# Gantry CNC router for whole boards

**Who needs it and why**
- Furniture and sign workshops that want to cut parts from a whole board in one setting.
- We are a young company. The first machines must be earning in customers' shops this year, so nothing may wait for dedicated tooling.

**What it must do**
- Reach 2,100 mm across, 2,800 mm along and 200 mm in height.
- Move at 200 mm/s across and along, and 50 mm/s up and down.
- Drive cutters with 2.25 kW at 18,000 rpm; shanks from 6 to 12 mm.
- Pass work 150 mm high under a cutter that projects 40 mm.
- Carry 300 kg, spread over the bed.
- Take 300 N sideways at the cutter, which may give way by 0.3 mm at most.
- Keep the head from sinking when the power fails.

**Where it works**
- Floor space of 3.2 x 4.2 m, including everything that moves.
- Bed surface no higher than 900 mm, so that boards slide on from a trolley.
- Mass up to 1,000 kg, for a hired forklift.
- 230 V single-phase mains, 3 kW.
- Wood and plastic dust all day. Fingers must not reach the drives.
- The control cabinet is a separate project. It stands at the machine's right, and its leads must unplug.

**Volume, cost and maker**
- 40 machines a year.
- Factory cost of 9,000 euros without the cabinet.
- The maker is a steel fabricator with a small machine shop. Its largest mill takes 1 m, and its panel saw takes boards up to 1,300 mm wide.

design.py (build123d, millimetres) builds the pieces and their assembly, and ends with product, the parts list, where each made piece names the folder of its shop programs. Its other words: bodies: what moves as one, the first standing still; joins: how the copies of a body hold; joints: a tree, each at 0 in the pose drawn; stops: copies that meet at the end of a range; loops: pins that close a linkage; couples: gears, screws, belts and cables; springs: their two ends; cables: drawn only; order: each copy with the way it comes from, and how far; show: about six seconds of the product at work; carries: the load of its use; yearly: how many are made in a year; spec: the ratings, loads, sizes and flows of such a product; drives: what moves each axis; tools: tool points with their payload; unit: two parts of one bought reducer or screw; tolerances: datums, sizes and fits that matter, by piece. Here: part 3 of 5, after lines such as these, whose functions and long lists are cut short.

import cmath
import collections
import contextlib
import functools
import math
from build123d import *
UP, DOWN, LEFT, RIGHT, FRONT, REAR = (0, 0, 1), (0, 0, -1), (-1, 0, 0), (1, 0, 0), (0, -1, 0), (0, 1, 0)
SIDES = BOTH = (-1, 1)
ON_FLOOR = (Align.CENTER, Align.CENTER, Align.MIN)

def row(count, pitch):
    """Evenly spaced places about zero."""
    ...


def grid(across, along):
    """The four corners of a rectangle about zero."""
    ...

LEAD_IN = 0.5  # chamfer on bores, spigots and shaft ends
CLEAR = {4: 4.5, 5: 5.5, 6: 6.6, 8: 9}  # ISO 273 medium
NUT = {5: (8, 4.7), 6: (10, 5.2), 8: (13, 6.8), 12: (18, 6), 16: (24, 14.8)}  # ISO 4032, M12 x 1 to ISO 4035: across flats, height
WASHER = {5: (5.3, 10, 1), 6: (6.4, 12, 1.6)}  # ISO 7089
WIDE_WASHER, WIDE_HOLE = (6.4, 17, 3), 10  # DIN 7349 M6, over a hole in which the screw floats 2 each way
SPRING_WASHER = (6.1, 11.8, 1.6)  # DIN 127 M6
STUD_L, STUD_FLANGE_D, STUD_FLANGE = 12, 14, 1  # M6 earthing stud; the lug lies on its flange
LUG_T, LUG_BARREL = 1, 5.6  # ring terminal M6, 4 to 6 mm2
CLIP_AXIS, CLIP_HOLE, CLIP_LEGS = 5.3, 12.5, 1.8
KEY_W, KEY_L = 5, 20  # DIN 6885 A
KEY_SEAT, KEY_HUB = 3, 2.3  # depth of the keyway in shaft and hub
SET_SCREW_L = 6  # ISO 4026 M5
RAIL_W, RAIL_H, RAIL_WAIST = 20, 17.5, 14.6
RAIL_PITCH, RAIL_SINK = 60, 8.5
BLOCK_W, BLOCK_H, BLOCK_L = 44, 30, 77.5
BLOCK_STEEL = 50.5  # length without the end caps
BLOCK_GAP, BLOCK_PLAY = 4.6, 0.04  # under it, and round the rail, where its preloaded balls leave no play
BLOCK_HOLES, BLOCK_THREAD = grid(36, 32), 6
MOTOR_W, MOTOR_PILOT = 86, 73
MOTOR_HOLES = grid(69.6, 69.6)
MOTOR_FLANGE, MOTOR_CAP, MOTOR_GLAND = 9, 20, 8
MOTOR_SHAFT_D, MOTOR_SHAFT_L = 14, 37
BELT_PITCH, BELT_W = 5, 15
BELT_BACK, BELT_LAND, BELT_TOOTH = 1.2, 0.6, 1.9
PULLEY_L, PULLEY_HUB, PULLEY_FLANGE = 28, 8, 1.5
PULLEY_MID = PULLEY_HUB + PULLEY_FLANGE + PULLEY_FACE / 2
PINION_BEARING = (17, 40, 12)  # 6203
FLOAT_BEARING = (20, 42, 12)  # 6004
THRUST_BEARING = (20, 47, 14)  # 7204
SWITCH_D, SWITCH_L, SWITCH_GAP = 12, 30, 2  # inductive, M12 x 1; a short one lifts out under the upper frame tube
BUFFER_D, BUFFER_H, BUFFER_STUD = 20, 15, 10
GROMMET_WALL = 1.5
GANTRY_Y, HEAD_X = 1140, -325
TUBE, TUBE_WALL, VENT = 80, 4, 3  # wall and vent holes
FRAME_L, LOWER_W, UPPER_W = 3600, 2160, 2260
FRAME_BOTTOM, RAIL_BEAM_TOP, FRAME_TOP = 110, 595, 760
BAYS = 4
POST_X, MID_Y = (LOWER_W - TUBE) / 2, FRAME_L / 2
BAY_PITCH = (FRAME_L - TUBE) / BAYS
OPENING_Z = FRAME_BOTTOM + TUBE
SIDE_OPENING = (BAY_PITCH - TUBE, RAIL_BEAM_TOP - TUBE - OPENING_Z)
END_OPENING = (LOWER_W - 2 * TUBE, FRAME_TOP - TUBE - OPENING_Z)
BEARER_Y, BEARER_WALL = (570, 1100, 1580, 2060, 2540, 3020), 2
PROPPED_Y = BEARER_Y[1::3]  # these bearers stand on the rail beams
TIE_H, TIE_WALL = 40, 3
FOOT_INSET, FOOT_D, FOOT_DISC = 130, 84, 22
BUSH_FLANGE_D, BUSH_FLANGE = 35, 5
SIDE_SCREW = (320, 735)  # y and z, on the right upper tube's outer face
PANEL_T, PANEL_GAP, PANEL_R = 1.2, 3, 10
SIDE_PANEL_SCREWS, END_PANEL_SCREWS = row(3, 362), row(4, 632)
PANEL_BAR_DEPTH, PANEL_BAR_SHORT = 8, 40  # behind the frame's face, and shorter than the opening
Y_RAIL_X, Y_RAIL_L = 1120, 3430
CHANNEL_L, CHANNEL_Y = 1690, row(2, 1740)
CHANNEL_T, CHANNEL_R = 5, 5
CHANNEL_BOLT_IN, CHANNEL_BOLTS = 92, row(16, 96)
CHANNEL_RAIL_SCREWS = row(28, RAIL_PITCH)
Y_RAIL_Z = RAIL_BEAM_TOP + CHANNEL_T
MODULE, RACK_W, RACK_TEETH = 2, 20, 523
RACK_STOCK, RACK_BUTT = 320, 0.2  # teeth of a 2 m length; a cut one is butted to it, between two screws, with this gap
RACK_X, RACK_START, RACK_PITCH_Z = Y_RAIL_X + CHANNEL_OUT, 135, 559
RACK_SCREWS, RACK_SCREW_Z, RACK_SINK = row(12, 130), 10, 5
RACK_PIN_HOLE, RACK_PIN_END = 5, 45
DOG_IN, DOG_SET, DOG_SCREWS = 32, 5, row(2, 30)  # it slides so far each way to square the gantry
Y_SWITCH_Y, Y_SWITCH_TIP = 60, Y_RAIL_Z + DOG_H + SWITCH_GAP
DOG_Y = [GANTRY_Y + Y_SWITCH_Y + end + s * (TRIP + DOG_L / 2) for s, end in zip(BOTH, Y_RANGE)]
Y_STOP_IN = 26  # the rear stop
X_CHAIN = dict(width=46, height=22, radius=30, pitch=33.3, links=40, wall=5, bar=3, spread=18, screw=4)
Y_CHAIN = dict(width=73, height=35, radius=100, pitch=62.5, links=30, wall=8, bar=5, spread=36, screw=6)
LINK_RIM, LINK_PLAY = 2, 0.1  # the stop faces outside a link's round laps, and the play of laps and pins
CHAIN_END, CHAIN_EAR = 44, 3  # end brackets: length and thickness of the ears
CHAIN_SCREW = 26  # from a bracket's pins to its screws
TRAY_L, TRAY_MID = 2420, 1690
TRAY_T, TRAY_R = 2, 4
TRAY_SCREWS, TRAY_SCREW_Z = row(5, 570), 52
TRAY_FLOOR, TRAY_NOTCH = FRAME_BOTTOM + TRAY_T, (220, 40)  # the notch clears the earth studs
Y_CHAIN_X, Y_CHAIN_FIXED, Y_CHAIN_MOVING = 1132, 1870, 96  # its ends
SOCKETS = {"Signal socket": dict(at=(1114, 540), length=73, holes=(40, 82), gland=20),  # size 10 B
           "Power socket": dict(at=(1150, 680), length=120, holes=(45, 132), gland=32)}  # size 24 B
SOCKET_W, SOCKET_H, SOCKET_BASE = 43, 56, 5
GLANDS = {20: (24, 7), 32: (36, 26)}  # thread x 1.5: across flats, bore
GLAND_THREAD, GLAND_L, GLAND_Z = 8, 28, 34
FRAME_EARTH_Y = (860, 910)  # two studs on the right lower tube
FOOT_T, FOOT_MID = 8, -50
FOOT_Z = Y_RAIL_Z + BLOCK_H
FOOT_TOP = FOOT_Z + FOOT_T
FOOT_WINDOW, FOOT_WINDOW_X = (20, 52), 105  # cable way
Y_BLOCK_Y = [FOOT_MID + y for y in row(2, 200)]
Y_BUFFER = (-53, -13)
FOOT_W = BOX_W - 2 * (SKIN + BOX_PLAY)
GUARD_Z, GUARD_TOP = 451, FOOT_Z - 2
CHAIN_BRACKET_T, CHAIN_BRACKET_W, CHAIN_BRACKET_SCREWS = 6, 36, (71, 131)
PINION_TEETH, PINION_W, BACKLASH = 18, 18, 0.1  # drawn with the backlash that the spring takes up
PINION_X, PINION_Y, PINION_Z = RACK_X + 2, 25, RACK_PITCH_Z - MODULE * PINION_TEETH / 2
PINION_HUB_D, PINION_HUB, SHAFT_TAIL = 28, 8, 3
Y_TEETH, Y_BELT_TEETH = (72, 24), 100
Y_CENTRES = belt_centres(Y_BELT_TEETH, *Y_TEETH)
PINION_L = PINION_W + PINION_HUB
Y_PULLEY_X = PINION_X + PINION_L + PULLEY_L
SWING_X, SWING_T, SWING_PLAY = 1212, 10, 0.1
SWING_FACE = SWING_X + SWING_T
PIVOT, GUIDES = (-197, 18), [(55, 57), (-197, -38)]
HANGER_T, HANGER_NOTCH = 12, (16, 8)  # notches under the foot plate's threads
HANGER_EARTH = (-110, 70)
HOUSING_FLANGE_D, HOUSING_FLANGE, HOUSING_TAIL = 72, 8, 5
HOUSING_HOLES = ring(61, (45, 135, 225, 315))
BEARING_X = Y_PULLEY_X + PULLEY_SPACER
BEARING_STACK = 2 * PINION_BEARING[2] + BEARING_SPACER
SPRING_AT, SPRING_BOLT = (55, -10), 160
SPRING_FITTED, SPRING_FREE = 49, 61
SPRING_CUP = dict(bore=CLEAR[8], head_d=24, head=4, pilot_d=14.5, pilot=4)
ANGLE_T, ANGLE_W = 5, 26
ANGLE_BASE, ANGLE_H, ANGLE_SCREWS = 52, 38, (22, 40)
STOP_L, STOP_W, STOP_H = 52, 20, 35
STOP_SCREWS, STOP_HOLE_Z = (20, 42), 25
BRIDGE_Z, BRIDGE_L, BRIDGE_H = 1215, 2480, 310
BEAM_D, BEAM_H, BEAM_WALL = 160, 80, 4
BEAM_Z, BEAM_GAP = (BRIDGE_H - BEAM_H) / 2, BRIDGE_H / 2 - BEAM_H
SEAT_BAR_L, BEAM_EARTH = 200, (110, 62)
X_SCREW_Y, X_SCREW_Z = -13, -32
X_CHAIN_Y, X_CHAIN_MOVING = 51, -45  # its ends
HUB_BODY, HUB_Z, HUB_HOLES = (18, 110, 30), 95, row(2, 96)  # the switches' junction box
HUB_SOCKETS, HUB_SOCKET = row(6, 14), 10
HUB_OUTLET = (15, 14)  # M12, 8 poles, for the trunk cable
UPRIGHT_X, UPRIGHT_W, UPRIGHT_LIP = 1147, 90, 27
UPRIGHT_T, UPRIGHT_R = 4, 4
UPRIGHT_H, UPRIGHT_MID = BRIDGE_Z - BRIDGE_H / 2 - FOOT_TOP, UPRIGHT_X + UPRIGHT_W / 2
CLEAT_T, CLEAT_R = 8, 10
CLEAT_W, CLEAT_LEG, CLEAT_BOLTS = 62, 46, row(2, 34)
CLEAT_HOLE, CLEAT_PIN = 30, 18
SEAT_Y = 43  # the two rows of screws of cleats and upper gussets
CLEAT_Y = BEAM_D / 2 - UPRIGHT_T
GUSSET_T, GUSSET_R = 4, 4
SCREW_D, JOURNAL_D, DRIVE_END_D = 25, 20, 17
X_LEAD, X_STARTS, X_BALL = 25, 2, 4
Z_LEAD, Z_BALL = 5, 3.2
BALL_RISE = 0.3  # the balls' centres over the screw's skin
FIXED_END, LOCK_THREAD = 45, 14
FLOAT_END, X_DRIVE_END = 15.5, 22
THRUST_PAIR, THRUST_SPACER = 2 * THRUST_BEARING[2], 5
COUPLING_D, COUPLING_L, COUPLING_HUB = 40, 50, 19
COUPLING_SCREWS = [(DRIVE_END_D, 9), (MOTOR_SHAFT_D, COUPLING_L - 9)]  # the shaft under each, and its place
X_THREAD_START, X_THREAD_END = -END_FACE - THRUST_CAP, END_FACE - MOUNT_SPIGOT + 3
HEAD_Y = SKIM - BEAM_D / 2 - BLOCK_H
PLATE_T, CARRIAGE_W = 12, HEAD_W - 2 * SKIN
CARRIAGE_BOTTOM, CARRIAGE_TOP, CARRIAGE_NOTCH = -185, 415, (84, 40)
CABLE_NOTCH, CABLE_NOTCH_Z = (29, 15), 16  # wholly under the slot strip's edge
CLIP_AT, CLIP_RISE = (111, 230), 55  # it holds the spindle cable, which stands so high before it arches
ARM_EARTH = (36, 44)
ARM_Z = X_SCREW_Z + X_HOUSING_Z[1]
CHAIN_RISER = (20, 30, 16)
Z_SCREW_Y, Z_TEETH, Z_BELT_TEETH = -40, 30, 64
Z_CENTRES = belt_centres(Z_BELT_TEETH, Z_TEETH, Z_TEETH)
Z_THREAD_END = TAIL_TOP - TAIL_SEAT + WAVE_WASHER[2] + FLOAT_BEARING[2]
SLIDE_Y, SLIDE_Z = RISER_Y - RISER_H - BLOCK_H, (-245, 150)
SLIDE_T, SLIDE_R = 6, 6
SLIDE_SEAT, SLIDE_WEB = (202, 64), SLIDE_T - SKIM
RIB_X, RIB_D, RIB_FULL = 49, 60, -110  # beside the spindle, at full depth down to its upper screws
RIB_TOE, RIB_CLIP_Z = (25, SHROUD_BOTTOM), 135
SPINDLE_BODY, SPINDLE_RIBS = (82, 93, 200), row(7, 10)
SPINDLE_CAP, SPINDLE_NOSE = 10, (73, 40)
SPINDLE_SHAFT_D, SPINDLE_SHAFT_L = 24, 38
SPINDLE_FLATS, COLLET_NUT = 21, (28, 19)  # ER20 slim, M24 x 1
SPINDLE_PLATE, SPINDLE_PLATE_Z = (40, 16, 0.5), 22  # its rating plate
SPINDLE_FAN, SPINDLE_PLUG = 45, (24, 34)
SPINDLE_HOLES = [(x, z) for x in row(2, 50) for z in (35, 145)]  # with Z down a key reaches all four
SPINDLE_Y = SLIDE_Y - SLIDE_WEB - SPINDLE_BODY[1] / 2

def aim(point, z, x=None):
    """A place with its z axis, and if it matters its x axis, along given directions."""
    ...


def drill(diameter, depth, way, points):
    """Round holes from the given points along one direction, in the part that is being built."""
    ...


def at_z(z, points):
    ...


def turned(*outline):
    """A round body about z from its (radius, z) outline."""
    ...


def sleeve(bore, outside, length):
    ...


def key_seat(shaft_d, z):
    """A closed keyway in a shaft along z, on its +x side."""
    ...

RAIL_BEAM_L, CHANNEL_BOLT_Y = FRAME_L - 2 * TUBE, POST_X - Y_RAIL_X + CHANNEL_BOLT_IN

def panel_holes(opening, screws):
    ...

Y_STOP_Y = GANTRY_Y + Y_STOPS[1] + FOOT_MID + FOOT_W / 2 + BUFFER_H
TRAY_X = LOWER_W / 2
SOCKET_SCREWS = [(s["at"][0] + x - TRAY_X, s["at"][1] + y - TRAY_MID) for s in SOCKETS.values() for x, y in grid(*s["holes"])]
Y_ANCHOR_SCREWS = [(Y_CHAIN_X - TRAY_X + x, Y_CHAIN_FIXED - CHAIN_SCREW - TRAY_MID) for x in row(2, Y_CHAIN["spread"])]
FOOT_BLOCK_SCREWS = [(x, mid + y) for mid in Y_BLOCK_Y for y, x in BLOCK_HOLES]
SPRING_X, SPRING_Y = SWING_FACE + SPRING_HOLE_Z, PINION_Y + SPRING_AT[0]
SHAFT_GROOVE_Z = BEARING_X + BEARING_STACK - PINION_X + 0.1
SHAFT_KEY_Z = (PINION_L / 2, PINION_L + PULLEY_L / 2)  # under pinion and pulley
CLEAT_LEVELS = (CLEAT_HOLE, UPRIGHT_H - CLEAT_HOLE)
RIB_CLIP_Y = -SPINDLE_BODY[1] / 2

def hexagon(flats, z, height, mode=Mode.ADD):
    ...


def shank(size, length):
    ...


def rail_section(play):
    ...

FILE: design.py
def make_rail_block():
    with BuildPart() as block:
        with Locations((0, 0, BLOCK_GAP)):
            Box(BLOCK_STEEL, BLOCK_W, BLOCK_H - BLOCK_GAP, align=ON_FLOOR)
            Box(BLOCK_L, BLOCK_W - 1.5, BLOCK_H - BLOCK_GAP - 1.3, align=ON_FLOOR)  # end caps with wipers
        with Locations(aim((BLOCK_L / 2, 0, BLOCK_H - 6), RIGHT)):  # grease nipple
            add(turned((0, 0), (3.5, 0), (3.5, 3), (2, 4), (3, 7), (2, 9), (0, 9)))
        extrude(rail_section(BLOCK_PLAY), amount=BLOCK_L, both=True, mode=Mode.SUBTRACT)
        drill(5, BLOCK_THREAD, DOWN, at_z(BLOCK_H, BLOCK_HOLES))
    return block.part


RACK_HOLES = [MID_Y + mid + y for mid in CHANNEL_Y for y in RACK_SCREWS]


def rack(side):
    """Two lengths along y from the front end, teeth down, with their pitch line on z = 0 and their backs against x = 0."""
    pitch, slope = math.pi * MODULE, math.tan(math.radians(20))
    root, tip, back = 1.25 * MODULE, -MODULE, RACK_W - MODULE
    tooth = [(pitch / 4 - root * slope, root), (pitch / 4 - tip * slope, tip), (3 * pitch / 4 + tip * slope, tip),
             (3 * pitch / 4 + root * slope, root)]
    with BuildPart() as bar:
        with BuildSketch(Plane.YZ):
            Polygon((0, back), (0, root), *[(k * pitch + y, z) for k in range(RACK_TEETH) for y, z in tooth], (RACK_TEETH * pitch, root),
                    (RACK_TEETH * pitch, back), align=None)
            with Locations((RACK_STOCK * pitch, 0)):
                Rectangle(RACK_BUTT, 2 * RACK_W, mode=Mode.SUBTRACT)
        extrude(amount=RACK_W, dir=(side, 0, 0))
        holes = [(side * RACK_W, y - RACK_START, RACK_SCREW_Z) for y in RACK_HOLES]
        drill(6, RACK_W, (-side, 0, 0), holes)
        drill(9.5, RACK_SINK, (-side, 0, 0), holes)
        drill(RACK_PIN_HOLE, RACK_W, (side, 0, 0), [(0, y, RACK_SCREW_Z) for y in (RACK_PIN_END, RACK_TEETH * pitch - RACK_PIN_END)])
    return bar.part


def stepper_case(length):
    """Its flange lies on z = 0, the body below; its cable plugs in at -y."""
    with BuildPart() as case:
        Box(MOTOR_W, MOTOR_W, length, align=(Align.CENTER, Align.CENTER, Align.MAX))
        chamfer(case.edges().filter_by(Axis.Z), 3)
        with BuildSketch(Plane.XY.offset(-MOTOR_FLANGE)):  # room for the screws' heads
            with Locations(*grid(MOTOR_W, MOTOR_W)):
                RectangleRounded(31, 31, 7)
        extrude(amount=-length, mode=Mode.SUBTRACT)
        Cylinder(MOTOR_PILOT / 2, 2, align=ON_FLOOR)
        with Locations(aim((0, -MOTOR_W / 2, MOTOR_CAP / 2 - length), FRONT)):
            Cylinder(7, MOTOR_GLAND, align=ON_FLOOR)
        drill(MOTOR_SHAFT_D + 0.2, 2 + MOTOR_FLANGE, DOWN, [(0, 0, 2)])
        drill(6.5, MOTOR_FLANGE, DOWN, at_z(0, MOTOR_HOLES))
    return case.part


MOTOR_KEY_Z = MOTOR_SHAFT_L - 3 - KEY_L / 2


def make_stepper_shaft():
    r = MOTOR_SHAFT_D / 2
    with BuildPart() as shaft:
        add(turned((0, 0.2 - MOTOR_FLANGE), (r, 0.2 - MOTOR_FLANGE), (r, MOTOR_SHAFT_L - 0.8),
                   (r - 0.8, MOTOR_SHAFT_L), (0, MOTOR_SHAFT_L)))
        key_seat(MOTOR_SHAFT_D, MOTOR_KEY_Z)
    return shaft.part


def keyed_bore(bore, z, length):
    """A hub's bore and keyway to DIN 6885, the keyway at +x."""
    drill(bore, length, UP, [(0, 0, z)])
    with Locations((0, 0, z)):
        Box(bore / 2 + KEY_HUB, KEY_W, length, align=(Align.MIN, Align.CENTER, Align.MIN), mode=Mode.SUBTRACT)


def gear_outline(teeth):
    """Involute teeth of 20 degrees, one of them on +x."""
    pitch = MODULE * teeth / 2
    base, root, tip = pitch * math.cos(math.radians(20)), pitch - 1.25 * MODULE, pitch + MODULE

    def involute(r):
        angle = math.acos(min(base / r, 1))
        return math.tan(angle) - angle

    def flank(r, middle, side):
        angle = middle + side * ((math.pi * MODULE / 2 - BACKLASH) / (2 * pitch) + involute(pitch) - involute(r))
        return r * math.cos(angle), r * math.sin(angle)

    with BuildSketch(mode=Mode.PRIVATE) as gear:
        with BuildLine():
            for k in range(teeth):
                middle = 2 * math.pi * k / teeth
                for side in BOTH:
                    Line(flank(root, middle, side), flank(base, middle, side))
                    Spline(*[flank(base + (tip - base) * part, middle, side) for part in (0, 0.15, 0.4, 0.7, 1)])
                RadiusArc(flank(tip, middle, -1), flank(tip, middle, 1), -tip)
                RadiusArc(flank(root, middle, 1), flank(root, middle + 2 * math.pi / teeth, -1), -root)
        make_face()
    return gear.sketch


PINION_SET_Z = PINION_W + PINION_HUB / 2


def make_pinion():
    """Its teeth start on z = 0; a set screw in its hub bears on the shaft from -x."""
    with BuildPart() as pinion:
        extrude(gear_outline(PINION_TEETH), amount=PINION_W, dir=UP)
        Cylinder(PINION_HUB_D / 2, PINION_L, align=ON_FLOOR)
        keyed_bore(PINION_BEARING[0], 0, PINION_L)
        drill(5, PINION_HUB_D / 2, LEFT, [(0, 0, PINION_SET_Z)])
    return pinion.part

def pulley(teeth, bore, hub, flanged):
    """The hub's end lies on z = 0; a set screw bears on the shaft from -x."""
    r = teeth * BELT_PITCH / (2 * math.pi) - BELT_LAND
    with BuildPart() as wheel:
        with BuildSketch(Plane.XY.offset(PULLEY_HUB)):
            Circle(r)
            with PolarLocations(r, teeth):
                Rectangle(2 * (BELT_TOOTH + 0.25), 3.1, mode=Mode.SUBTRACT)
        extrude(amount=PULLEY_L - PULLEY_HUB)
        if flanged:
            with Locations((0, 0, PULLEY_HUB), (0, 0, PULLEY_L - PULLEY_FLANGE)):
                Cylinder(r + 2.3, PULLEY_FLANGE, align=ON_FLOOR)
        Cylinder(hub / 2, PULLEY_HUB, align=ON_FLOOR)
        keyed_bore(bore, 0, PULLEY_L)
        drill(5, hub / 2, LEFT, [(0, 0, PULLEY_HUB / 2)])
    return wheel.part


# Teeth, bore, hub and flanges: one pulley of each pair guides the belt, which slides on over the other.
PULLEYS = {"Pinion pulley": (Y_TEETH[0], PINION_BEARING[0], 40, False), "Y motor pulley": (Y_TEETH[1], MOTOR_SHAFT_D, 28, True),
           "Z screw pulley": (Z_TEETH, DRIVE_END_D, 33, True), "Z motor pulley": (Z_TEETH, MOTOR_SHAFT_D, 33, False)}


def set_screw():
    with BuildPart() as screw:
        add(turned(*shank(5, SET_SCREW_L), (2.5, 0), (0, 0)))
        hexagon(2.5, 0, -3, Mode.SUBTRACT)
    return screw.part


def timing_belt(teeth_1, teeth_2, centres):
    """Round pulley 1 at the origin and pulley 2 on +x; the teeth that lie in the pulleys' grooves are left out."""
    r1, r2 = [n * BELT_PITCH / (2 * math.pi) for n in (teeth_1, teeth_2)]
    lean = math.asin((r1 - r2) / centres)

    def loop(out):
        a, b = [(x + (r + out) * math.sin(lean), (r + out) * math.cos(lean)) for x, r in ((0, r1), (centres, r2))]
        with BuildSketch(mode=Mode.PRIVATE) as face:
            with BuildLine():
                Line(a, b)
                ThreePointArc(b, (centres + r2 + out, 0), (b[0], -b[1]))
                Line((b[0], -b[1]), (a[0], -a[1]))
                ThreePointArc((a[0], -a[1]), (-r1 - out, 0), a)
            make_face()
        return face.sketch

    run = centres * math.cos(lean)
    with BuildPart() as belt:
        with BuildSketch():
            add(loop(BELT_BACK))
            add(loop(-BELT_LAND), mode=Mode.SUBTRACT)
            for s in BOTH:
                with Locations(Rot(0, 0, -s * math.degrees(lean)) * Pos(run / 2, s * (r1 - BELT_LAND - 0.5))):
                    with GridLocations(BELT_PITCH, 1, int(run / BELT_PITCH) - 6, 1):
                        Circle(BELT_TOOTH - 0.5)
        extrude(amount=BELT_W / 2, both=True)
    return belt.part


SCREW_GROOVE = (19, 1.3)  # DIN 471, 20 x 1.2
X_THREAD, Z_THREAD = X_THREAD_END - X_THREAD_START, CARRIAGE_TOP - THRUST_PAIR - Z_THREAD_END
X_KEY_Z, Z_KEY_Z = X_THREAD + FLOAT_END + X_DRIVE_END / 2, -FIXED_END - PULLEY_L / 2


def ball_screw(thread, lead, starts, ball, stub_start, stub_length, key_z):
    """The shoulder for the fixed bearings lies on z = 0, the right-hand thread above it, then the floating journal."""
    r, j = SCREW_D / 2, JOURNAL_D / 2
    with BuildPart(mode=Mode.PRIVATE) as groove:
        with BuildSketch(Plane.XZ):
            with Locations((r + BALL_RISE, 0)):
                Circle(ball / 2)
        sweep(path=Helix(lead, lead, r + BALL_RISE), is_frenet=True)
    with BuildPart() as screw:
        add(turned((0, -FIXED_END), (j - LEAD_IN, -FIXED_END), (j, LEAD_IN - FIXED_END), (j, 0), (r, 0), (r, thread), (j, thread),
                   (j, thread + FLOAT_END - LEAD_IN), (j - LEAD_IN, thread + FLOAT_END), (0, thread + FLOAT_END)))
        with Locations((0, 0, thread + FLOAT_BEARING[2])):
            add(sleeve(SCREW_GROOVE[0], SCREW_D, SCREW_GROOVE[1]), mode=Mode.SUBTRACT)
        with Locations((0, 0, stub_start)):
            Cylinder(DRIVE_END_D / 2, stub_length, align=ON_FLOOR)
        key_seat(DRIVE_END_D, key_z)
        for start in range(starts):
            with Locations(*[Pos(0, 0, thread / 2 - lead / 2 + z) * Rot(0, 0, 90 + 360 * start / starts)
                             for z in row(int((thread - 2 * ball) / lead), lead)]):
                add(groove.part, mode=Mode.SUBTRACT)
    return screw.part


def make_x_ball_screw():
    return ball_screw(X_THREAD, X_LEAD, X_STARTS, X_BALL, X_THREAD + FLOAT_END, X_DRIVE_END, X_KEY_Z)


def make_z_ball_screw():
    return ball_screw(Z_THREAD, Z_LEAD, 1, Z_BALL, -FIXED_END - PULLEY_L, PULLEY_L, Z_KEY_Z)


def ball_nut(body, length, flange_d, flange, flats, holes):
    """Its flange seats on z = 0, and its body stands above."""
    with BuildPart() as part:
        with BuildSketch():
            Circle(flange_d / 2)
            Rectangle(flange_d, flats, mode=Mode.INTERSECT)
        extrude(amount=-flange)
        Cylinder(body / 2, length - flange, align=ON_FLOOR)
        chamfer(part.edges().sort_by(Axis.Z)[-1], 0.8)
        drill(SCREW_D + 0.4, length, UP, [(0, 0, -flange)])
        drill(CLEAR[6], flange, DOWN, at_z(0, holes))
    return part.part


def make_coupling():
    """Two keyed hubs, each with a set screw at -x, and the spider between them."""
    with BuildPart() as coupling:
        Cylinder(COUPLING_D / 2, COUPLING_L, align=ON_FLOOR)
        with Locations((0, 0, COUPLING_HUB)):
            add(sleeve(COUPLING_D - 3, COUPLING_D, COUPLING_L - 2 * COUPLING_HUB), mode=Mode.SUBTRACT)
        keyed_bore(DRIVE_END_D, 0, COUPLING_L / 2)
        keyed_bore(MOTOR_SHAFT_D, COUPLING_L / 2, COUPLING_L / 2)
        drill(5, COUPLING_D / 2, LEFT, [(0, 0, z) for _, z in COUPLING_SCREWS])
    return coupling.part


SPINDLE_TIP = -SPINDLE_CAP - SPINDLE_NOSE[1] - SPINDLE_SHAFT_L
SPINDLE_TOP = SPINDLE_BODY[2] + SPINDLE_FAN


def make_spindle_body():
    """The ribbed body starts at z = 0; its back, at +y, is tapped for the slide."""
    width, depth, length = SPINDLE_BODY
    nose, nose_length = SPINDLE_NOSE
    with BuildPart() as body:
        with BuildSketch() as section:
            Rectangle(width, depth)
            chamfer(section.vertices(), 3)
            with Locations(*[(s * width / 2, y) for s in SIDES for y in SPINDLE_RIBS]):
                Rectangle(6, 5, mode=Mode.SUBTRACT)
        extrude(amount=length)
        with BuildSketch(Plane.XZ.offset(depth / 2)):
            with Locations((0, SPINDLE_PLATE_Z)):
                RectangleRounded(*SPINDLE_PLATE[:2], 2)
        extrude(amount=SPINDLE_PLATE[2])
        with BuildSketch(Plane.XY.offset(-SPINDLE_CAP)):  # front cap and fan cover
            RectangleRounded(width - 7, depth - 8, 8)
        extrude(amount=SPINDLE_CAP + SPINDLE_TOP)
        with Locations((0, 0, -SPINDLE_CAP - nose_length)):
            Cylinder(nose / 2, nose_length, align=ON_FLOOR)
        chamfer(body.edges().sort_by(Axis.Z)[0], 3)
        with Locations((0, 0, SPINDLE_TOP)):
            plug, height = SPINDLE_PLUG
            add(turned((0, 0), (plug / 2, 0), (plug / 2, height - 12), (6.5, height), (3, height), (3, height - 3), (0, height - 3)))
        with PolarLocations(26, 10):  # air inlets
            with Locations((0, 0, SPINDLE_TOP)):
                Cylinder(5, 8, mode=Mode.SUBTRACT)
        drill(SPINDLE_SHAFT_D + 0.2, nose_length, UP, [(0, 0, -SPINDLE_CAP - nose_length)])
        drill(8, 14, FRONT, [(x, depth / 2, z) for x, z in SPINDLE_HOLES])
    return body.part


def make_spindle_shaft():
    r = SPINDLE_SHAFT_D / 2
    with BuildPart() as shaft:
        add(turned((10, SPINDLE_TIP + 3), (r, SPINDLE_TIP + 3), (r, -SPINDLE_CAP - 0.2), (0, -SPINDLE_CAP - 0.2), (0, SPINDLE_TIP + 31),
                   (6.1, SPINDLE_TIP + 31)))
        with Locations(*[(s * (SPINDLE_FLATS / 2 + 2), 0, SPINDLE_TIP + 28) for s in BOTH]):  # flats for the spanner
            Box(4, 2 * r, 10, mode=Mode.SUBTRACT)
    return shaft.part


def make_collet():
    """ER20 to ISO 15488, for an 8 mm shank."""
    return turned((4, SPINDLE_TIP - 1), (8.3, SPINDLE_TIP - 1), (10, SPINDLE_TIP + 2), (10, SPINDLE_TIP + 3),
                  (6.1, SPINDLE_TIP + 31), (4, SPINDLE_TIP + 31))


def make_collet_nut():
    r, top = COLLET_NUT[0] / 2, SPINDLE_TIP - 1 + COLLET_NUT[1]
    with BuildPart() as part:
        add(turned((8.3, SPINDLE_TIP - 1), (r - 1, SPINDLE_TIP - 1), (r, SPINDLE_TIP), (r, top), (SPINDLE_SHAFT_D / 2, top),
                   (SPINDLE_SHAFT_D / 2, SPINDLE_TIP + 2), (10, SPINDLE_TIP + 2)))
        with Locations((0, 0, SPINDLE_TIP - 1)):  # notches for the spanner
            with PolarLocations(r, 6):
                Box(5, 3, 2.4, align=ON_FLOOR, mode=Mode.SUBTRACT)
    return part.part


def make_limit_switch():
    """Its sensing face lies on z = 0, and its cable leaves at the top."""
    return turned((0, 0), (SWITCH_D / 2 - LEAD_IN, 0), (SWITCH_D / 2, LEAD_IN), (SWITCH_D / 2, SWITCH_L - 4), (4, SWITCH_L - 4),
                  (3, SWITCH_L), (0, SWITCH_L))


def make_buffer():
    r = BUFFER_D / 2
    return turned(*shank(6, BUFFER_STUD), (3, 0), (r, 0), (r, BUFFER_H - 2), (r - 2, BUFFER_H), (0, BUFFER_H))


def make_junction_box():
    depth, length, height = HUB_BODY
    with BuildPart() as box:
        with BuildSketch():
            RectangleRounded(length, height, 4)
        extrude(amount=depth)
        drill(CLEAR[4], depth, UP, [(x, 0, 0) for x in HUB_HOLES])
        with Locations(*[aim((x, -height / 2, depth / 2), FRONT) for x in HUB_SOCKETS]):
            Cylinder(5.5, HUB_SOCKET, align=ON_FLOOR)
        with Locations((0, 0, depth)):
            Cylinder(HUB_OUTLET[0] / 2, HUB_OUTLET[1], align=ON_FLOOR)
    return box.part


def socket(at, length, holes, gland):
    """A heavy-duty connector's surface housing, keyed, tapped for its gland at +y."""
    with BuildPart() as housing:
        with BuildSketch():
            RectangleRounded(SOCKET_W, length, 5)
        extrude(amount=SOCKET_H)
        with BuildSketch():
            RectangleRounded(holes[0] + 12, holes[1] + 12, 5)
        extrude(amount=SOCKET_BASE)
        with BuildSketch(Plane.XY.offset(SOCKET_H)):
            RectangleRounded(SOCKET_W - 10, length - 20, 2)
            with Locations((SOCKET_W / 2 - 5, length / 6)):
                Rectangle(6, 10, mode=Mode.SUBTRACT)
        extrude(amount=-12, mode=Mode.SUBTRACT)
        drill(gland, GLAND_THREAD + 1.5, FRONT, [(0, length / 2, GLAND_Z)])
        drill(CLEAR[5], SOCKET_BASE, UP, at_z(0, grid(*holes)))
    return housing.part


def cable_gland(size):
    flats, bore = GLANDS[size]
    with BuildPart() as gland:
        add(turned(*shank(size, GLAND_THREAD), (size / 2, GLAND_L - 2), (size / 2 - 2, GLAND_L), (0, GLAND_L)))
        hexagon(flats, 0, 5)
        hexagon(flats, 11, 11)
        drill(bore, GLAND_L + GLAND_THREAD, DOWN, [(0, 0, GLAND_L)])
    return gland.part


def grommet(width, length, plate):
    """For a round or oblong hole in a plate that lies about z = 0."""
    with BuildPart() as part:
        for grow, z, height, mode in ((0, -plate / 2, plate, Mode.ADD), (1, plate / 2, GROMMET_WALL, Mode.ADD),
                                      (1, -plate / 2, -GROMMET_WALL, Mode.ADD), (-1, -2 * plate, 4 * plate, Mode.SUBTRACT)):
            with BuildSketch(Plane.XY.offset(z)):
                SlotCenterToCenter(length - width, width + 2 * grow * GROMMET_WALL, rotation=90)
            extrude(amount=height, mode=mode)
    return part.part


def make_edge_trim():
    """A rubber channel laid round the carriage's cable notch, whose mouth lies on y = 0."""
    with BuildPart() as trim:
        add(grommet(CABLE_NOTCH[1], 2 * CABLE_NOTCH[0], PLATE_T))
        split(bisect_by=Plane.XZ)
    return trim.part


def chain_swing(chain):
    """The angle between two links in the bend."""
    return 2 * math.degrees(math.asin(chain["pitch"] / 2 / chain["radius"]))


def link_side(chain, length):
    """A side plate at -y, with a pin at x = 0. Two plates butt below their pin when straight, and above it in the bend."""
    half, edge, wall = chain["width"] / 2, chain["height"] / 2, chain["wall"]
    lap, notch = edge - LINK_RIM, edge * math.tan(math.radians(chain_swing(chain) / 2))
    with BuildPart(mode=Mode.PRIVATE) as side:
        with BuildSketch(Plane.XZ.offset(half - wall)):
            Polygon((-length, -edge), (0, -edge), (0, 0), (-notch, edge), (notch - length, edge), (-length, 0), align=None)
            Circle(lap)
        extrude(amount=wall)
        drill(2 * (lap + 2 * LINK_PLAY), wall / 2 + LINK_PLAY, REAR, [(0, -half, 0)])
        with Locations(aim((0, -half, 0), REAR)):
            Cylinder(edge / 3, wall, align=ON_FLOOR)
    return side.part


def chain_link(chain):
    """Its eyes, at x = 0, snap over the pins of the link before it, and it bends toward +z."""
    half, edge, wall, pitch, bar = chain["width"] / 2, chain["height"] / 2, chain["wall"], chain["pitch"], chain["bar"]
    with BuildPart() as link:
        with Locations((pitch, 0, 0)):
            add(link_side(chain, pitch))
        with Locations(aim((0, -half, 0), REAR)):
            Cylinder(edge - LINK_RIM, wall, align=ON_FLOOR)
        drill(2 * (edge - LINK_RIM + 2 * LINK_PLAY), wall / 2 + LINK_PLAY, FRONT, [(0, wall - half, 0)])
        drill(2 * (edge / 3 + LINK_PLAY), wall, REAR, [(0, -half, 0)])
        mirror(about=Plane.XZ)
        with Locations(*[(pitch / 2, 0, s * (edge - bar / 2)) for s in BOTH]):
            Box(0.4 * pitch, 2 * (half - wall), bar)
    return link.part


def bracket_floor(chain, width):
    """An end bracket's floor, with its screw holes and the comb that the cables are tied to; the pins lie at the origin."""
    edge, bar = chain["height"] / 2, chain["bar"]
    with BuildPart(mode=Mode.PRIVATE) as floor:
        with BuildSketch(Plane.XY.offset(-edge)):
            with Locations((-CHAIN_END, 0)):
                Rectangle(2 * (CHAIN_END - CHAIN_SCREW) - 6, width, align=(Align.MIN, Align.CENTER))
                with GridLocations(1, (chain["width"] - 2 * chain["wall"]) / 5, 1, 4):
                    Rectangle(16, 3, mode=Mode.SUBTRACT)
        extrude(amount=bar)
        drill(CLEAR[chain["screw"]], bar, UP, [(-CHAIN_SCREW, y, -edge) for y in row(2, chain["spread"])])
    return floor.part


def fixed_end(chain):
    """The first link hangs on its pins."""
    with BuildPart() as end:
        add(link_side(chain, CHAIN_END))
        mirror(about=Plane.XZ)
        add(bracket_floor(chain, chain["width"] - 2 * chain["wall"]))
    return end.part


def moving_end(chain):
    """The last link's pins swivel in its ears."""
    half, edge = chain["width"] / 2 + 2 * LINK_PLAY, chain["height"] / 2
    with BuildPart() as end:
        with BuildSketch(Plane.XZ.offset(half)):
            Rectangle(CHAIN_END, 2 * edge, align=(Align.MAX, Align.CENTER))
            Circle(edge)
        extrude(amount=CHAIN_EAR)
        with Locations(aim((0, -half, 0), REAR)):
            Cylinder(edge - LINK_RIM, chain["wall"] / 2 + LINK_PLAY, align=ON_FLOOR)
        drill(2 * (edge / 3 + LINK_PLAY), half + CHAIN_EAR, FRONT, [(0, 0, 0)])
        mirror(about=Plane.XZ)
        add(bracket_floor(chain, 2 * half))
    return end.part


# ======== Where each copy stands, what it moves with, and the order of assembly

PLACES, BODIES, JOINS, BENCHES, BUFFERS = {}, {"base": []}, [], [[]], {}
HANDS = {-1: "left", 1: "right"}
WORLD, GANTRY = Pos(), Pos(0, GANTRY_Y, 0)
BRIDGE = GANTRY * Pos(0, 0, BRIDGE_Z)
HEAD = BRIDGE * Pos(HEAD_X, HEAD_Y, 0)
CAP, BUTTON, SUNK, BOLT = "Cap screw", "Button screw", "Countersunk screw", "Hexagon bolt"
LOCKED, STANDING = ", thread lock", Rot(0, 90, 0)


def point(place, local=(0, 0, 0)):
    return [round(v, 3) for v in (place * Pos(*local)).position]


def heading(place, local=UP):
    return [round(v, 6) for v in (place * Pos(*local)).position - place.position]


def lay(name, body, *places):
    """Adds copies of a piece to a body, and gives their names."""
    known = PLACES.setdefault(name, [])
    names = [f"{name}-{len(known) + k + 1}" for k in range(len(places))]
    known.extend(places)
    BODIES.setdefault(body, []).extend(names)
    return names


def step(names, way, travel, **how):
    BENCHES[-1].append({"put": list(names), "from": list(way), "travel": travel, **how})
    return names


def put(name, body, places, way, travel):
    """Copies that come in together, from one side."""
    return step(lay(name, body, *places), way, travel)


def bring(name, body, places, path):
    """Copies that come in together, round a corner."""
    BENCHES[-1].append({"put": lay(name, body, *places), "path": path})


def fit(name, body, places, travel, way=UP):
    """Copies that each come in along an axis of their own."""
    names, lots = lay(name, body, *places), {}
    for copy, place in zip(names, places):
        lots.setdefault(tuple(heading(place, way)), []).append(copy)
    for side, lot in lots.items():
        step(lot, side, travel)
    return names


def seats(place, way, points):
    return [place * aim(p, way) for p in points]


def screw(kind, size, length, body, places, clear=5):
    """Short screws stretch too little to stay tight, so they get thread lock."""
    return fit(f"{kind} M{size}x{length}" + LOCKED * (length < 3 * size), body, places, length + clear)


def nuts(size, body, places):
    return fit(f"Nut M{size}", body, places, 15)


def block_screws(body, places, plate):
    """A washer under each leaves one diameter in a rail block, short of its thread's floor."""
    washer = WASHER[5][2]
    fit("Washer M5", body, places, 10)
    screw(CAP, 5, math.ceil(washer + plate + 5), body, [at * Pos(0, 0, washer) for at in places])


def floating_screws(places, length):
    """They hold a bearing of the X screw, and are tightened with the carriage run up to it, so that the nut finds its place."""
    path = [[70 * v for v in heading(places[0])], [0, 200, 0]]  # from behind, between the beams
    for name, lift in (("Wide washer M6", 0), (f"{CAP} M6x{length}", WIDE_WASHER[2])):
        bring(name, "gantry", [at * Pos(0, 0, lift) for at in places], path)


def rivet_nuts(body, places):
    fit("Rivet nut M6", body, places, 20)


def rivet(grip, body, places):
    return fit(f"Blind rivet {grip:g}", body, places, 15)


def join(how, copies, others):
    JOINS.extend([a, b, how] for a in copies for b in others)


def earth_studs(body, places, on):
    join("weld", on, fit("Weld stud", body, places, 20))


def earth_lugs(body, studs):
    """Each lead has a stud of its own, which is masked from the powder."""
    for at in (stud * Pos(0, 0, STUD_FLANGE) for stud in studs):
        step(lay("Earth lug", body, at) + lay("Lug sleeve", body, at), heading(at), 15)
    fit("Spring washer", body, [at * Pos(0, 0, STUD_FLANGE + LUG_T) for at in studs], 15)
    nuts(6, body, [at * Pos(0, 0, STUD_FLANGE + LUG_T + SPRING_WASHER[2]) for at in studs])


@contextlib.contextmanager
def bench(name, way, travel):
    """What is put together here goes in as one group."""
    BENCHES.append([])
    yield
    steps = BENCHES.pop()
    BENCHES[-1].append({"group": name, "steps": steps})
    step(["@" + name], way, travel)


def bearing(size, inner_body, outer_body, place, way, travel):
    """The outer ring slides into its H7 bore. Gives the inner ring's name."""
    rings = lay(f"Bearing {size} inner ring", inner_body, place), lay(f"Bearing {size} outer ring", outer_body, place)
    step(rings[0] + rings[1], way, travel)
    return rings[0]


def key(body, shaft, diameter, z):
    return fit("Parallel key", body, [shaft * Pos(diameter / 2 - KEY_SEAT, 0, z)], 8, RIGHT)


def set_on(body, hub, bore, z, clear=20):
    screw("Set screw", 5, SET_SCREW_L, body, seats(hub, LEFT, [(-bore / 2 - SET_SCREW_L, 0, z)]), clear)


def keyed_pulley(name, body, place, way):
    put(name, body, [place], way, 90)
    set_on(body, place, PULLEYS[name][1], PULLEY_HUB / 2)


def belted_pulley(name, body, place, way, belt, belt_body, belt_place):
    """The slack loop is laid round the flanged pulley on the bench; both then slide on together, the belt over the plain pulley."""
    with bench(f"{body} pulley", way, 90):
        put(name, body, [place], UP, 10)
        BENCHES[-1].append({"put": lay(belt, belt_body, belt_place), "in_place": "opened"})
    set_on(body, place, PULLEYS[name][1], PULLEY_HUB / 2)


def stepper(name, case_body, shaft_body, place):
    step(lay(name, case_body, place) + lay(name + " shaft", shaft_body, place), heading(place, DOWN), 50)
    key(shaft_body, place, MOTOR_SHAFT_D, MOTOR_KEY_Z)


def bolt_stepper(body, place, plate):
    """Screws through the motor's flange and the slots of a plate."""
    washer = WASHER[6][2]
    fit("Washer M6", body, seats(place, DOWN, at_z(-MOTOR_FLANGE, MOTOR_HOLES)), 120)
    screw(CAP, 6, 30, body, seats(place, DOWN, at_z(-MOTOR_FLANGE - washer, MOTOR_HOLES)))
    fit("Washer M6", body, seats(place, UP, at_z(plate, MOTOR_HOLES)), 15)
    nuts(6, body, seats(place, UP, at_z(plate + washer, MOTOR_HOLES)))


def limit_switch(body, face, nut_seat, way):
    """It is screwed into a tapped hole and locked by a nut."""
    put("Limit switch", body, [face], way, 50)
    fit("Thin nut M12", body, [nut_seat], 35)


def buffer_stop(end, body, place, path, kind, length):
    """Its screws come in by the same way."""
    bring("Stop block", body, [place], path)
    bring(f"{kind} M6x{length}", body, seats(place, UP, [(x, 0, STOP_H) for x in STOP_SCREWS]), path)
    BUFFERS.setdefault(end, fit("Rubber buffer", body, seats(place, LEFT, [(0, 0, STOP_HOLE_Z)]), 15)[0])


def p_clip(body, place):
    step(lay("Clip band", body, place) + lay("Clip liner", body, place), heading(place), 20)
    return place * Pos(CLIP_HOLE, 0, CLIP_LEGS)


def rail_screws(body, rail, holes, length):
    """A rail is clocked true before these are tightened."""
    # On tube and channel it is packed with shim foil as the dial gauge asks, which is left out
    screw(CAP, 5, length, body, seats(rail, UP, [(x, 0, RAIL_H - RAIL_SINK) for x in holes]))


def lengthwise(s, x, z, y=MID_Y):
    """Along the bed on side s, with its own -y outward."""
    return Pos(s * x, y, z) * Rot(0, 0, 90 * s)


def crosswise(end, z):
    return Pos(0, MID_Y + end * (FRAME_L - TUBE) / 2, z) * Rot(0, 0, 90 + 90 * end)


def outward(s, x, y, z):
    """With its own +x outward on side s."""
    return Pos(s * x, y, z) * Rot(0, 0, 90 - 90 * s)


LOWER_Z, UPPER_Z = FRAME_BOTTOM + TUBE / 2, FRAME_TOP - TUBE / 2
POST_Y = [MID_Y + y for y in row(BAYS + 1, BAY_PITCH)]
SIDE_PANELS = {s: [aim((s * (LOWER_W / 2 - PANEL_BAR_DEPTH), MID_Y + y, OPENING_Z + SIDE_OPENING[1] / 2), (s, 0, 0), (0, s, 0))
                   for y in row(BAYS, BAY_PITCH)] for s in SIDES}
END_PANELS = {e: aim((0, MID_Y + e * (MID_Y - PANEL_BAR_DEPTH), OPENING_Z + END_OPENING[1] / 2), (0, e, 0), (-e, 0, 0)) for e in BOTH}


# The earth studs; a lug points along its stud's own x.
FRAME_STUDS = [aim((LOWER_W / 2, y, LOWER_Z), RIGHT, way) for y, way in zip(FRAME_EARTH_Y, (FRONT, REAR))]
FOOT_STUD_AT = GANTRY * aim((SWING_X - SWING_PLAY, PINION_Y + HANGER_EARTH[0], PINION_Z + HANGER_EARTH[1]), RIGHT, REAR)
BEAM_STUD = BRIDGE * aim((*BEAM_EARTH, -BEAM_GAP), UP, LEFT)
ARM_STUD = HEAD * aim((*ARM_EARTH, ARM_Z + PLATE_T), UP, REAR)


def panel_bars(name, panels, opening, below, above):
    for turn, member in ((0, below), (180, above)):
        join("weld", fit(name, "base", [at * Rot(0, 0, turn) * Pos(0, -opening[1] / 2, 0) for at in panels], 30), member)


def weld_frame():
    lower_ends = put("Lower end tube", "base", [crosswise(-1, LOWER_Z)], UP, 100)
    lower = {s: put(name, "base", [lengthwise(s, POST_X, LOWER_Z)], (s, 0, 0), 100)
             for s, name in zip(SIDES, ("Lower long tube", "Right lower tube"))}
    lower_ends += put("Lower end tube", "base", [crosswise(1, LOWER_Z)], REAR, 100)
    ties = put("Cross tie", "base", [Pos(0, MID_Y, LOWER_Z)], UP, 100)
    corners, beams, props = {}, {}, {}
    for s in SIDES:
        bushes = put("Foot bush", "base", [Pos(s * POST_X, y, FRAME_BOTTOM) for y in (FOOT_INSET, FRAME_L - FOOT_INSET)], DOWN, 30)
        posts = put("Side post", "base", [Pos(s * POST_X, y, OPENING_Z + SIDE_OPENING[1] / 2) * STANDING for y in POST_Y[1:-1]], UP, 100)
        corners[s] = put("Corner post", "base", [Pos(s * POST_X, y, OPENING_Z + END_OPENING[1] / 2) * Rot(0, 0, turn) * STANDING
                                                 for y, turn in zip(POST_Y[::BAYS], (0, 180))], UP, 100)
        with bench(f"{HANDS[s]} rail beam", UP, 200):
            beam = lengthwise(s, POST_X, RAIL_BEAM_TOP - TUBE / 2)
            beams[s] = put("Rail beam", "base", [beam], UP, 10)
            join("weld", beams[s], put("Channel bar", "base", [beam * aim((0, CHANNEL_BOLT_Y, TUBE / 2 - TUBE_WALL), DOWN, RIGHT)],
                                       FRONT, RAIL_BEAM_L))
        props[s] = put("Bearer prop", "base", [Pos(s * (POST_X - (TUBE + TIE_H) / 2), y, (RAIL_BEAM_TOP + FRAME_TOP) / 2 - TUBE) * STANDING
                                               for y in PROPPED_Y], UP, 100)
        join("weld", lower[s], lower_ends + ties + bushes + posts + corners[s])
        join("weld", beams[s], posts + corners[s] + props[s])
        join("weld", beams[s], put("Joint cover", "base", [lengthwise(s, Y_RAIL_X, RAIL_BEAM_TOP)], UP, 100))
    upper_ends = put("Upper end tube", "base", [crosswise(e, UPPER_Z) for e in BOTH], UP, 100)
    upper = [put(name, "base", [lengthwise(s, (UPPER_W - TUBE) / 2, UPPER_Z)], UP, 100)[0]
             for s, name in zip(SIDES, ("Upper long tube", "Right upper tube"))]
    bearers = put("Bed bearer", "base", [Pos(0, y, UPPER_Z) for y in BEARER_Y], UP, 100)
    join("weld", upper, upper_ends + bearers)
    for k, e in enumerate(BOTH):
        join("weld", [corners[s][k] for s in SIDES], [lower_ends[k], upper_ends[k]])
        join("weld", [props[s][k] for s in SIDES], [bearers[BEARER_Y.index(PROPPED_Y[k])]])
        panel_bars("End panel bar", [END_PANELS[e]], END_OPENING, [lower_ends[k]], [upper_ends[k]])
    for s in SIDES:
        panel_bars("Side panel bar", SIDE_PANELS[s], SIDE_OPENING, lower[s], beams[s])
    earth_studs("base", FRAME_STUDS, lower[1])


# Each chain: its sizes, the pins of its fixed and its moving end, the bodies that carry them, and the way of its axis.
Chain = collections.namedtuple("Chain", "sizes fixed moving bodies way")
CHAINS = {
    "X": Chain(X_CHAIN, BRIDGE * aim((0, X_CHAIN_Y, X_CHAIN["height"] / 2 - BEAM_GAP), UP, LEFT),
               HEAD * aim((X_CHAIN_MOVING, X_CHAIN_Y - HEAD_Y, ARM_Z + PLATE_T + CHAIN_RISER[2] + X_CHAIN["height"] / 2), UP, LEFT),
               ("gantry", "carriage"), RIGHT),
    "Y": Chain(Y_CHAIN, aim((Y_CHAIN_X, Y_CHAIN_FIXED, TRAY_FLOOR + Y_CHAIN["height"] / 2), UP, REAR),
               GANTRY * aim((Y_CHAIN_X, Y_CHAIN_MOVING, GUARD_Z - CHAIN_BRACKET_T - Y_CHAIN["height"] / 2), DOWN, REAR),
               ("base", "gantry"), REAR),
}


@functools.cache
def link_turns(axis, travel=0):
    """The angle at each link's eyes: a chain lies flat, goes round its bend, and climbs straight to its moving end."""
    chain = CHAINS[axis]
    count, pitch, swing = chain.sizes["links"], chain.sizes["pitch"], math.radians(chain_swing(chain.sizes))
    end = Plane(chain.fixed).to_local_coords(chain.moving.position + Vector(chain.way) * travel)
    flat, top = (count + end.X / pitch - math.pi / swing) / 2, math.pi
    for _ in range(20):
        slopes = [min(max((k - flat) * swing, 0), top) for k in range(count)]
        miss = sum(cmath.rect(pitch, slope) for slope in slopes) - complex(end.X, end.Z)
        flat, top = flat - miss.real / (2 * pitch), top + miss.imag / (pitch * slopes.count(top))
    return [math.degrees(b - a) for a, b in zip([0, *slopes], slopes)]


def link_bodies(axis):
    return [f"{axis} link {k + 1}" for k in range(CHAINS[axis].sizes["links"])]


def bracket_screws(sizes, end):
    return seats(end, UP, [(-CHAIN_SCREW, y, sizes["bar"] - sizes["height"] / 2) for y in row(2, sizes["spread"])])


def hang_chain(axis):
    """Each link's sides are sprung open over the pins of the one before."""
    place = CHAINS[axis].fixed
    for body, turn in zip(link_bodies(axis), link_turns(axis)):
        place *= Rot(0, -turn, 0)
        BENCHES[-1].append({"put": lay(f"{axis} chain link", body, place), "in_place": "opened"})
        place *= Pos(CHAINS[axis].sizes["pitch"], 0, 0)


def fit_panels(name, panels, opening, screws):
    fit(name, "base", panels, 30)
    screw(BUTTON, 5, 8, "base", [at * Pos(x, y, PANEL_T) for at in panels for x, y in panel_holes(opening, screws)])


def fit_out_frame():
    fit_panels("Side panel", SIDE_PANELS[-1] + SIDE_PANELS[1], SIDE_OPENING, SIDE_PANEL_SCREWS)
    earth_lugs("base", FRAME_STUDS)
    screw(BUTTON, 5, 8, "base", [aim((UPPER_W / 2, *SIDE_SCREW), RIGHT)])
    tray = Pos(TRAY_X, TRAY_MID, FRAME_BOTTOM)
    holes = seats(tray, RIGHT, [(0, y, TRAY_SCREW_Z) for y in TRAY_SCREWS])
    rivet_nuts("base", holes)
    put("Chain tray", "base", [tray], RIGHT, 60)
    screw(BUTTON, 6, 16, "base", [at * Pos(0, 0, TRAY_T) for at in holes])
    for name, sizes in SOCKETS.items():
        with bench(name.lower(), UP, 70):
            at = Pos(*sizes["at"], TRAY_FLOOR)
            put(name, "base", [at], UP, 10)
            fit(f"Cable gland M{sizes['gland']}", "base", [at * aim((0, sizes["length"] / 2, GLAND_Z), REAR, UP)], 15)
    screw(CAP, 5, 14, "base", seats(tray, UP, at_z(TRAY_T + SOCKET_BASE, SOCKET_SCREWS)), 60)
    nuts(5, "base", seats(tray, DOWN, at_z(0, SOCKET_SCREWS)))
    put("Y chain fixed end", "base", [CHAINS["Y"].fixed], UP, 60)
    screw(BUTTON, 6, 16, "base", bracket_screws(Y_CHAIN, CHAINS["Y"].fixed), 50)
    nuts(6, "base", seats(tray, DOWN, at_z(0, Y_ANCHOR_SCREWS)))
    for k, (x, y) in enumerate(grid(2 * POST_X, FRAME_L - 2 * FOOT_INSET), 1):
        with bench(f"foot {k}", DOWN, 60):
            put("Levelling foot", "base", [Pos(x, MID_Y + y, 0)], UP, 10)
            put("Nut M16", "base", [Pos(x, MID_Y + y, FRAME_BOTTOM - BUSH_FLANGE - NUT[16][1])], UP, 70)

def build_y_guide(s):
    """Channels, rail, rack, blocks and the gantry's welded foot."""
    hand, out = HANDS[s], (s, 0, 0)
    channels = [lengthwise(s, Y_RAIL_X, Y_RAIL_Z, MID_Y + y) for y in CHANNEL_Y]
    rail = lengthwise(s, Y_RAIL_X, Y_RAIL_Z)
    foot = GANTRY * Pos(s * Y_RAIL_X, 0, FOOT_Z + FOOT_T / 2) * Rot(0, 90 - 90 * s, 0)
    with bench(f"{hand} Y guide", out, 250):
        put("Y rail", "base", [rail], UP, 30)
        put("Rail channel", "base", channels, DOWN, 30)
        rail_screws("base", rail, [mid + x for mid in CHANNEL_Y for x in CHANNEL_RAIL_SCREWS], 16)
        put(f"{hand.title()} rack", "base", [Pos(s * RACK_X, RACK_START, RACK_PITCH_Z)], out, 30)
        screw(CAP, 5, 20, "base", seats(WORLD, out,
                                        [(s * (RACK_X + RACK_W - RACK_SINK), y, RACK_PITCH_Z + RACK_SCREW_Z) for y in RACK_HOLES]))
        dogs = [lengthwise(s, Y_RAIL_X - DOG_IN, Y_RAIL_Z, y) for y in DOG_Y]
        put("Switch dog", "base", dogs, UP, 30)
        slots = [at * aim((x, 0, -CHANNEL_T), DOWN) for at in dogs for x in DOG_SCREWS]
        fit("Washer M5", "base", slots, 10)
        screw(CAP, 5, 14, "base", [at * Pos(0, 0, WASHER[5][2]) for at in slots])
        for y, nipple in zip(Y_BLOCK_Y[::-1], (REAR, FRONT)):
            put("Rail block", "gantry", [GANTRY * aim((s * Y_RAIL_X, y, Y_RAIL_Z), UP, nipple)], FRONT, GANTRY_Y + 100)
        with bench(f"{hand} foot", UP, 120):
            plate = put("Foot plate", "gantry", [foot], UP, 10)
            edges = [GANTRY * outward(s, Y_RAIL_X, FOOT_MID + e * (FOOT_W - FOOT_T) / 2, FOOT_Z) for e in BOTH]
            cheeks, tabs = [put(name, "gantry", edges, DOWN, 30) for name in ("Foot cheek", "Buffer tab")]
            hanger = put("Drive hanger", "gantry", [GANTRY * Pos(s * (SWING_X - SWING_PLAY - HANGER_T / 2), PINION_Y, PINION_Z)], DOWN, 60)
            join("weld", plate, cheeks + tabs + hanger)
            join("weld", hanger, cheeks)
            if s > 0:
                earth_studs("gantry", [FOOT_STUD_AT], hanger)
            join("snap", plate, put("Foot grommet", "gantry", [foot * Pos(FOOT_WINDOW_X, 0, 0)], UP, 15))
        block_screws("gantry", seats(GANTRY, UP, [(s * (Y_RAIL_X + x), y, FOOT_TOP) for x, y in FOOT_BLOCK_SCREWS]), FOOT_T)
        nose = seats(GANTRY, FRONT, [(s * (Y_RAIL_X + Y_BUFFER[0]), FOOT_MID - FOOT_W / 2, FOOT_Z + Y_BUFFER[1])])
        BUFFERS.setdefault(("Y", -1), fit("Rubber buffer", "gantry", nose, 15)[0])
        stop = aim((s * (Y_RAIL_X - Y_STOP_IN), Y_STOP_Y, Y_RAIL_Z), UP, REAR)
        buffer_stop(("Y", 1), "base", stop, [[0, 0, 60]], CAP, 50)
        nuts(6, "base", seats(stop, DOWN, [(x, 0, -CHANNEL_T) for x in STOP_SCREWS]))
        switch = GANTRY * Pos(s * (Y_RAIL_X - DOG_IN), Y_SWITCH_Y, 0)
        limit_switch("gantry", switch * Pos(0, 0, Y_SWITCH_TIP), switch * Pos(0, 0, FOOT_TOP), UP)
    bolts = sorted((at * Pos(x, CHANNEL_BOLT_IN, 0) for at in channels for x in CHANNEL_BOLTS),
                   key=lambda at: abs(at.position.Y - GANTRY_Y - FOOT_MID))
    names = lay(f"{BOLT} M8x20{LOCKED}", "base", *bolts)
    for lot, lane in ((names[:4], [[0, -400, 0]]), (names[4:-4], []), (names[-4:], [[0, -400, 0]])):  # some lie behind the foot or the stop
        BENCHES[-1].append({"put": lot, "path": [[0, 0, 42], *lane, [s * 200, 0, 0]]})


MESH_PHASE = math.remainder(RACK_START - GANTRY_Y - PINION_Y, math.pi * MODULE) / (MODULE * PINION_TEETH / 2)


def build_y_drive(s):
    """Motor, belt and pinion on their swing plate, and the spring that holds them in mesh."""
    hand, out, inward = HANDS[s], (s, 0, 0), (-s, 0, 0)
    swing, pinion, rotor = (f"{hand} {body}" for body in ("swing", "pinion", "rotor"))
    axis, tooth = GANTRY * Pos(0, PINION_Y, PINION_Z), (0, math.sin(MESH_PHASE), math.cos(MESH_PHASE))

    def at(x, way=out, y=0, z=0, turn=tooth):
        return axis * aim((s * x, y, z), way, turn)

    housing = at(SWING_FACE, turn=UP)
    motor = at(SWING_FACE, inward, -Y_CENTRES, turn=(0, 0, -s))
    bracket = at(SWING_FACE, out, *SPRING_AT, UP)
    with bench(f"{hand} Y drive", DOWN, 160):
        put("Swing plate", swing, [axis * Pos(s * (SWING_X + SWING_T / 2), 0, 0)], UP, 10)
        housed = put("Pinion housing", swing, [housing], out, 20)
        screw(CAP, 5, 16, swing, seats(housing, UP, at_z(HOUSING_FLANGE, HOUSING_HOLES)))
        first = bearing(6203, pinion, swing, at(BEARING_X), out, 60)
        put("Bearing spacer", pinion, [at(BEARING_X + PINION_BEARING[2])], out, 50)
        second = bearing(6203, pinion, swing, at(BEARING_X + BEARING_STACK - PINION_BEARING[2]), out, 30)
        join("snap", housed, put("Bore circlip 40", swing, [at(BEARING_X + BEARING_STACK)], out, 15))
        with bench(f"{hand} pinion shaft", inward, 70):
            shaft = put("Pinion shaft", pinion, [at(PINION_X)], UP, 10)
            for z in SHAFT_KEY_Z:
                key(pinion, at(PINION_X), PINION_BEARING[0], z)
            put("Pinion", pinion, [at(PINION_X)], inward, 40)
            set_on(pinion, at(PINION_X), PINION_BEARING[0], PINION_SET_Z)
            keyed_pulley("Pinion pulley", pinion, at(Y_PULLEY_X, inward), out)
            put("Pulley spacer", pinion, [at(Y_PULLEY_X)], out, 70)
        join("press", shaft, first + second)
        join("snap", shaft, put("Shaft circlip 17", pinion, [at(PINION_X + SHAFT_GROOVE_Z)], out, 15))
        with bench(f"{hand} Y motor", out, 50):
            stepper("Y motor", swing, rotor, motor)
        bolt_stepper(swing, motor, SWING_T)
        belted_pulley("Y motor pulley", rotor, motor * Pos(0, 0, SWING_FACE - Y_PULLEY_X), inward,
                      "Y belt", swing, at(Y_PULLEY_X - PULLEY_MID, turn=FRONT))
        put("Spring bracket", swing, [bracket], out, 20)
        screw(CAP, 6, 12, swing, seats(bracket, UP, [(x, 0, ANGLE_T) for x in ANGLE_SCREWS]))
    fit("Swing washer", "gantry", [at(SWING_FACE + SWING_PLAY, out, *p, UP) for p in (PIVOT, *GUIDES)], 15)
    fit("Shoulder screw", "gantry", [at(SWING_X - SWING_PLAY, out, *p, UP) for p in (PIVOT, *GUIDES)], 35)
    spring = GANTRY * Pos(s * SPRING_X, SPRING_Y, PINION_Z + SPRING_AT[1] - SPRING_FITTED)
    put("Mesh spring", "gantry", [spring], DOWN, 30)
    cup = spring * Pos(0, 0, -SPRING_CUP["head"])
    put("Spring cup", "gantry", [cup], DOWN, 30)
    fit(f"{CAP} M8x{SPRING_BOLT}{LOCKED}", "gantry", [cup * aim((0, 0, 0), DOWN)], SPRING_BOLT + 5)


CLEAT_ENDS = {UP: FOOT_TOP, DOWN: FOOT_TOP + UPRIGHT_H}


def cleat_places(s, way):
    return [GANTRY * aim((s * UPRIGHT_MID, e * CLEAT_Y, CLEAT_ENDS[way]), way, (0, -e, 0)) for e in BOTH]


def cleated_upright(s):
    """Each cleat is drawn against its flange by a screw, and pinned, before it is screwed to foot or bridge."""
    upright = GANTRY * outward(s, UPRIGHT_X, 0, FOOT_TOP)
    with bench(f"{HANDS[s]} upright", UP, 80):
        channel = put("Upright", "gantry", [upright], UP, 10)
        for way, level in zip(CLEAT_ENDS, CLEAT_LEVELS):
            for e, place in zip(BOTH, cleat_places(s, way)):
                bring("Cleat", "gantry", [place], [[0, -10 * e, 0], [0, 0, -60 * way[2]]])
            screw(BUTTON, 8, 12, "gantry", [upright * aim((UPRIGHT_W / 2, e * BEAM_D / 2, level), (0, e, 0)) for e in BOTH])
            pins = [upright * aim((UPRIGHT_W / 2 - CLEAT_PIN, e * BEAM_D / 2, level), (0, -e, 0)) for e in BOTH]
            join("press", fit("Spring pin", "gantry", pins, 20, DOWN), channel)


def cleat_screws(s, way, length):
    """The cleats' wide holes take up the folds' scatter, and the gantry is squared in them."""
    screw(CAP, 8, length, "gantry", [at * Pos(CLEAT_Y - SEAT_Y, y, CLEAT_T) for at in cleat_places(s, way) for y in CLEAT_BOLTS])


def fit_gusset(name, sizes, place, way, length):
    """Its standing flange is bolted through the upright, with nuts inside; the other is screwed to foot or beam."""
    put(name, "gantry", [place], way, 30)
    holes, inset = sizes["holes"], sizes["inset"]
    flanges = seats(place, REAR, [(x, GUSSET_T, inset) for x in holes]), seats(place, RIGHT, [(GUSSET_T, y, inset) for y in holes])
    standing, lying = flanges if heading(flanges[1][0])[2] else flanges[::-1]
    screw(CAP, 8, length, "gantry", lying)
    screw(CAP, 8, 16, "gantry", standing)
    nuts(8, "gantry", [at * aim((0, 0, -GUSSET_T - UPRIGHT_T), DOWN) for at in standing])


def thrust_bearings(body, shaft_body, place):
    """A pair of angular contact bearings: the cap or plate under z = 0 clamps their outer rings, and the lock nut their inner ones."""
    fit("Thrust housing", body, [place], 40)
    fit("Shim ring", body, [place * Pos(0, 0, THRUST_PAIR)], 40, DOWN)
    for z in (THRUST_BEARING[2], 0):
        bearing(7204, shaft_body, body, place * Pos(0, 0, z), heading(place, DOWN), 40)


def lock_screw(body, shaft):
    fit("Thrust spacer", body, [shaft * aim((0, 0, -THRUST_PAIR), DOWN)], 60)
    fit("Lock nut M20", body, [shaft * aim((0, 0, -THRUST_PAIR - THRUST_SPACER), DOWN)], 60)


def floating_bearing(body, shaft_body, shaft, copy, thread):
    join("press", copy, bearing(6004, shaft_body, body, shaft * Pos(0, 0, thread), heading(shaft), 60))
    join("snap", copy, fit("Shaft circlip 20", shaft_body, [shaft * Pos(0, 0, thread + FLOAT_BEARING[2])], 40))


X_SHAFT = BRIDGE * aim((X_THREAD_START, X_SCREW_Y, X_SCREW_Z), RIGHT, FRONT)
Z_SHAFT = HEAD * aim((0, Z_SCREW_Y, CARRIAGE_TOP - THRUST_PAIR), DOWN, RIGHT)
Z_MOTOR = HEAD * aim((0, Z_SCREW_Y + Z_CENTRES, CARRIAGE_TOP), UP, REAR)
SLIDE, SPINDLE = HEAD * Pos(0, SLIDE_Y, 0), HEAD * Pos(0, SPINDLE_Y, SLIDE_Z[0])
FIXED_CLIP = HEAD * aim((CLIP_AT[0], -PLATE_T, CLIP_AT[1]), FRONT, LEFT)
MOVING_CLIP = SLIDE * aim((RIB_X - SLIDE_T / 2, RIB_CLIP_Y - SLIDE_WEB, RIB_CLIP_Z), LEFT, REAR)
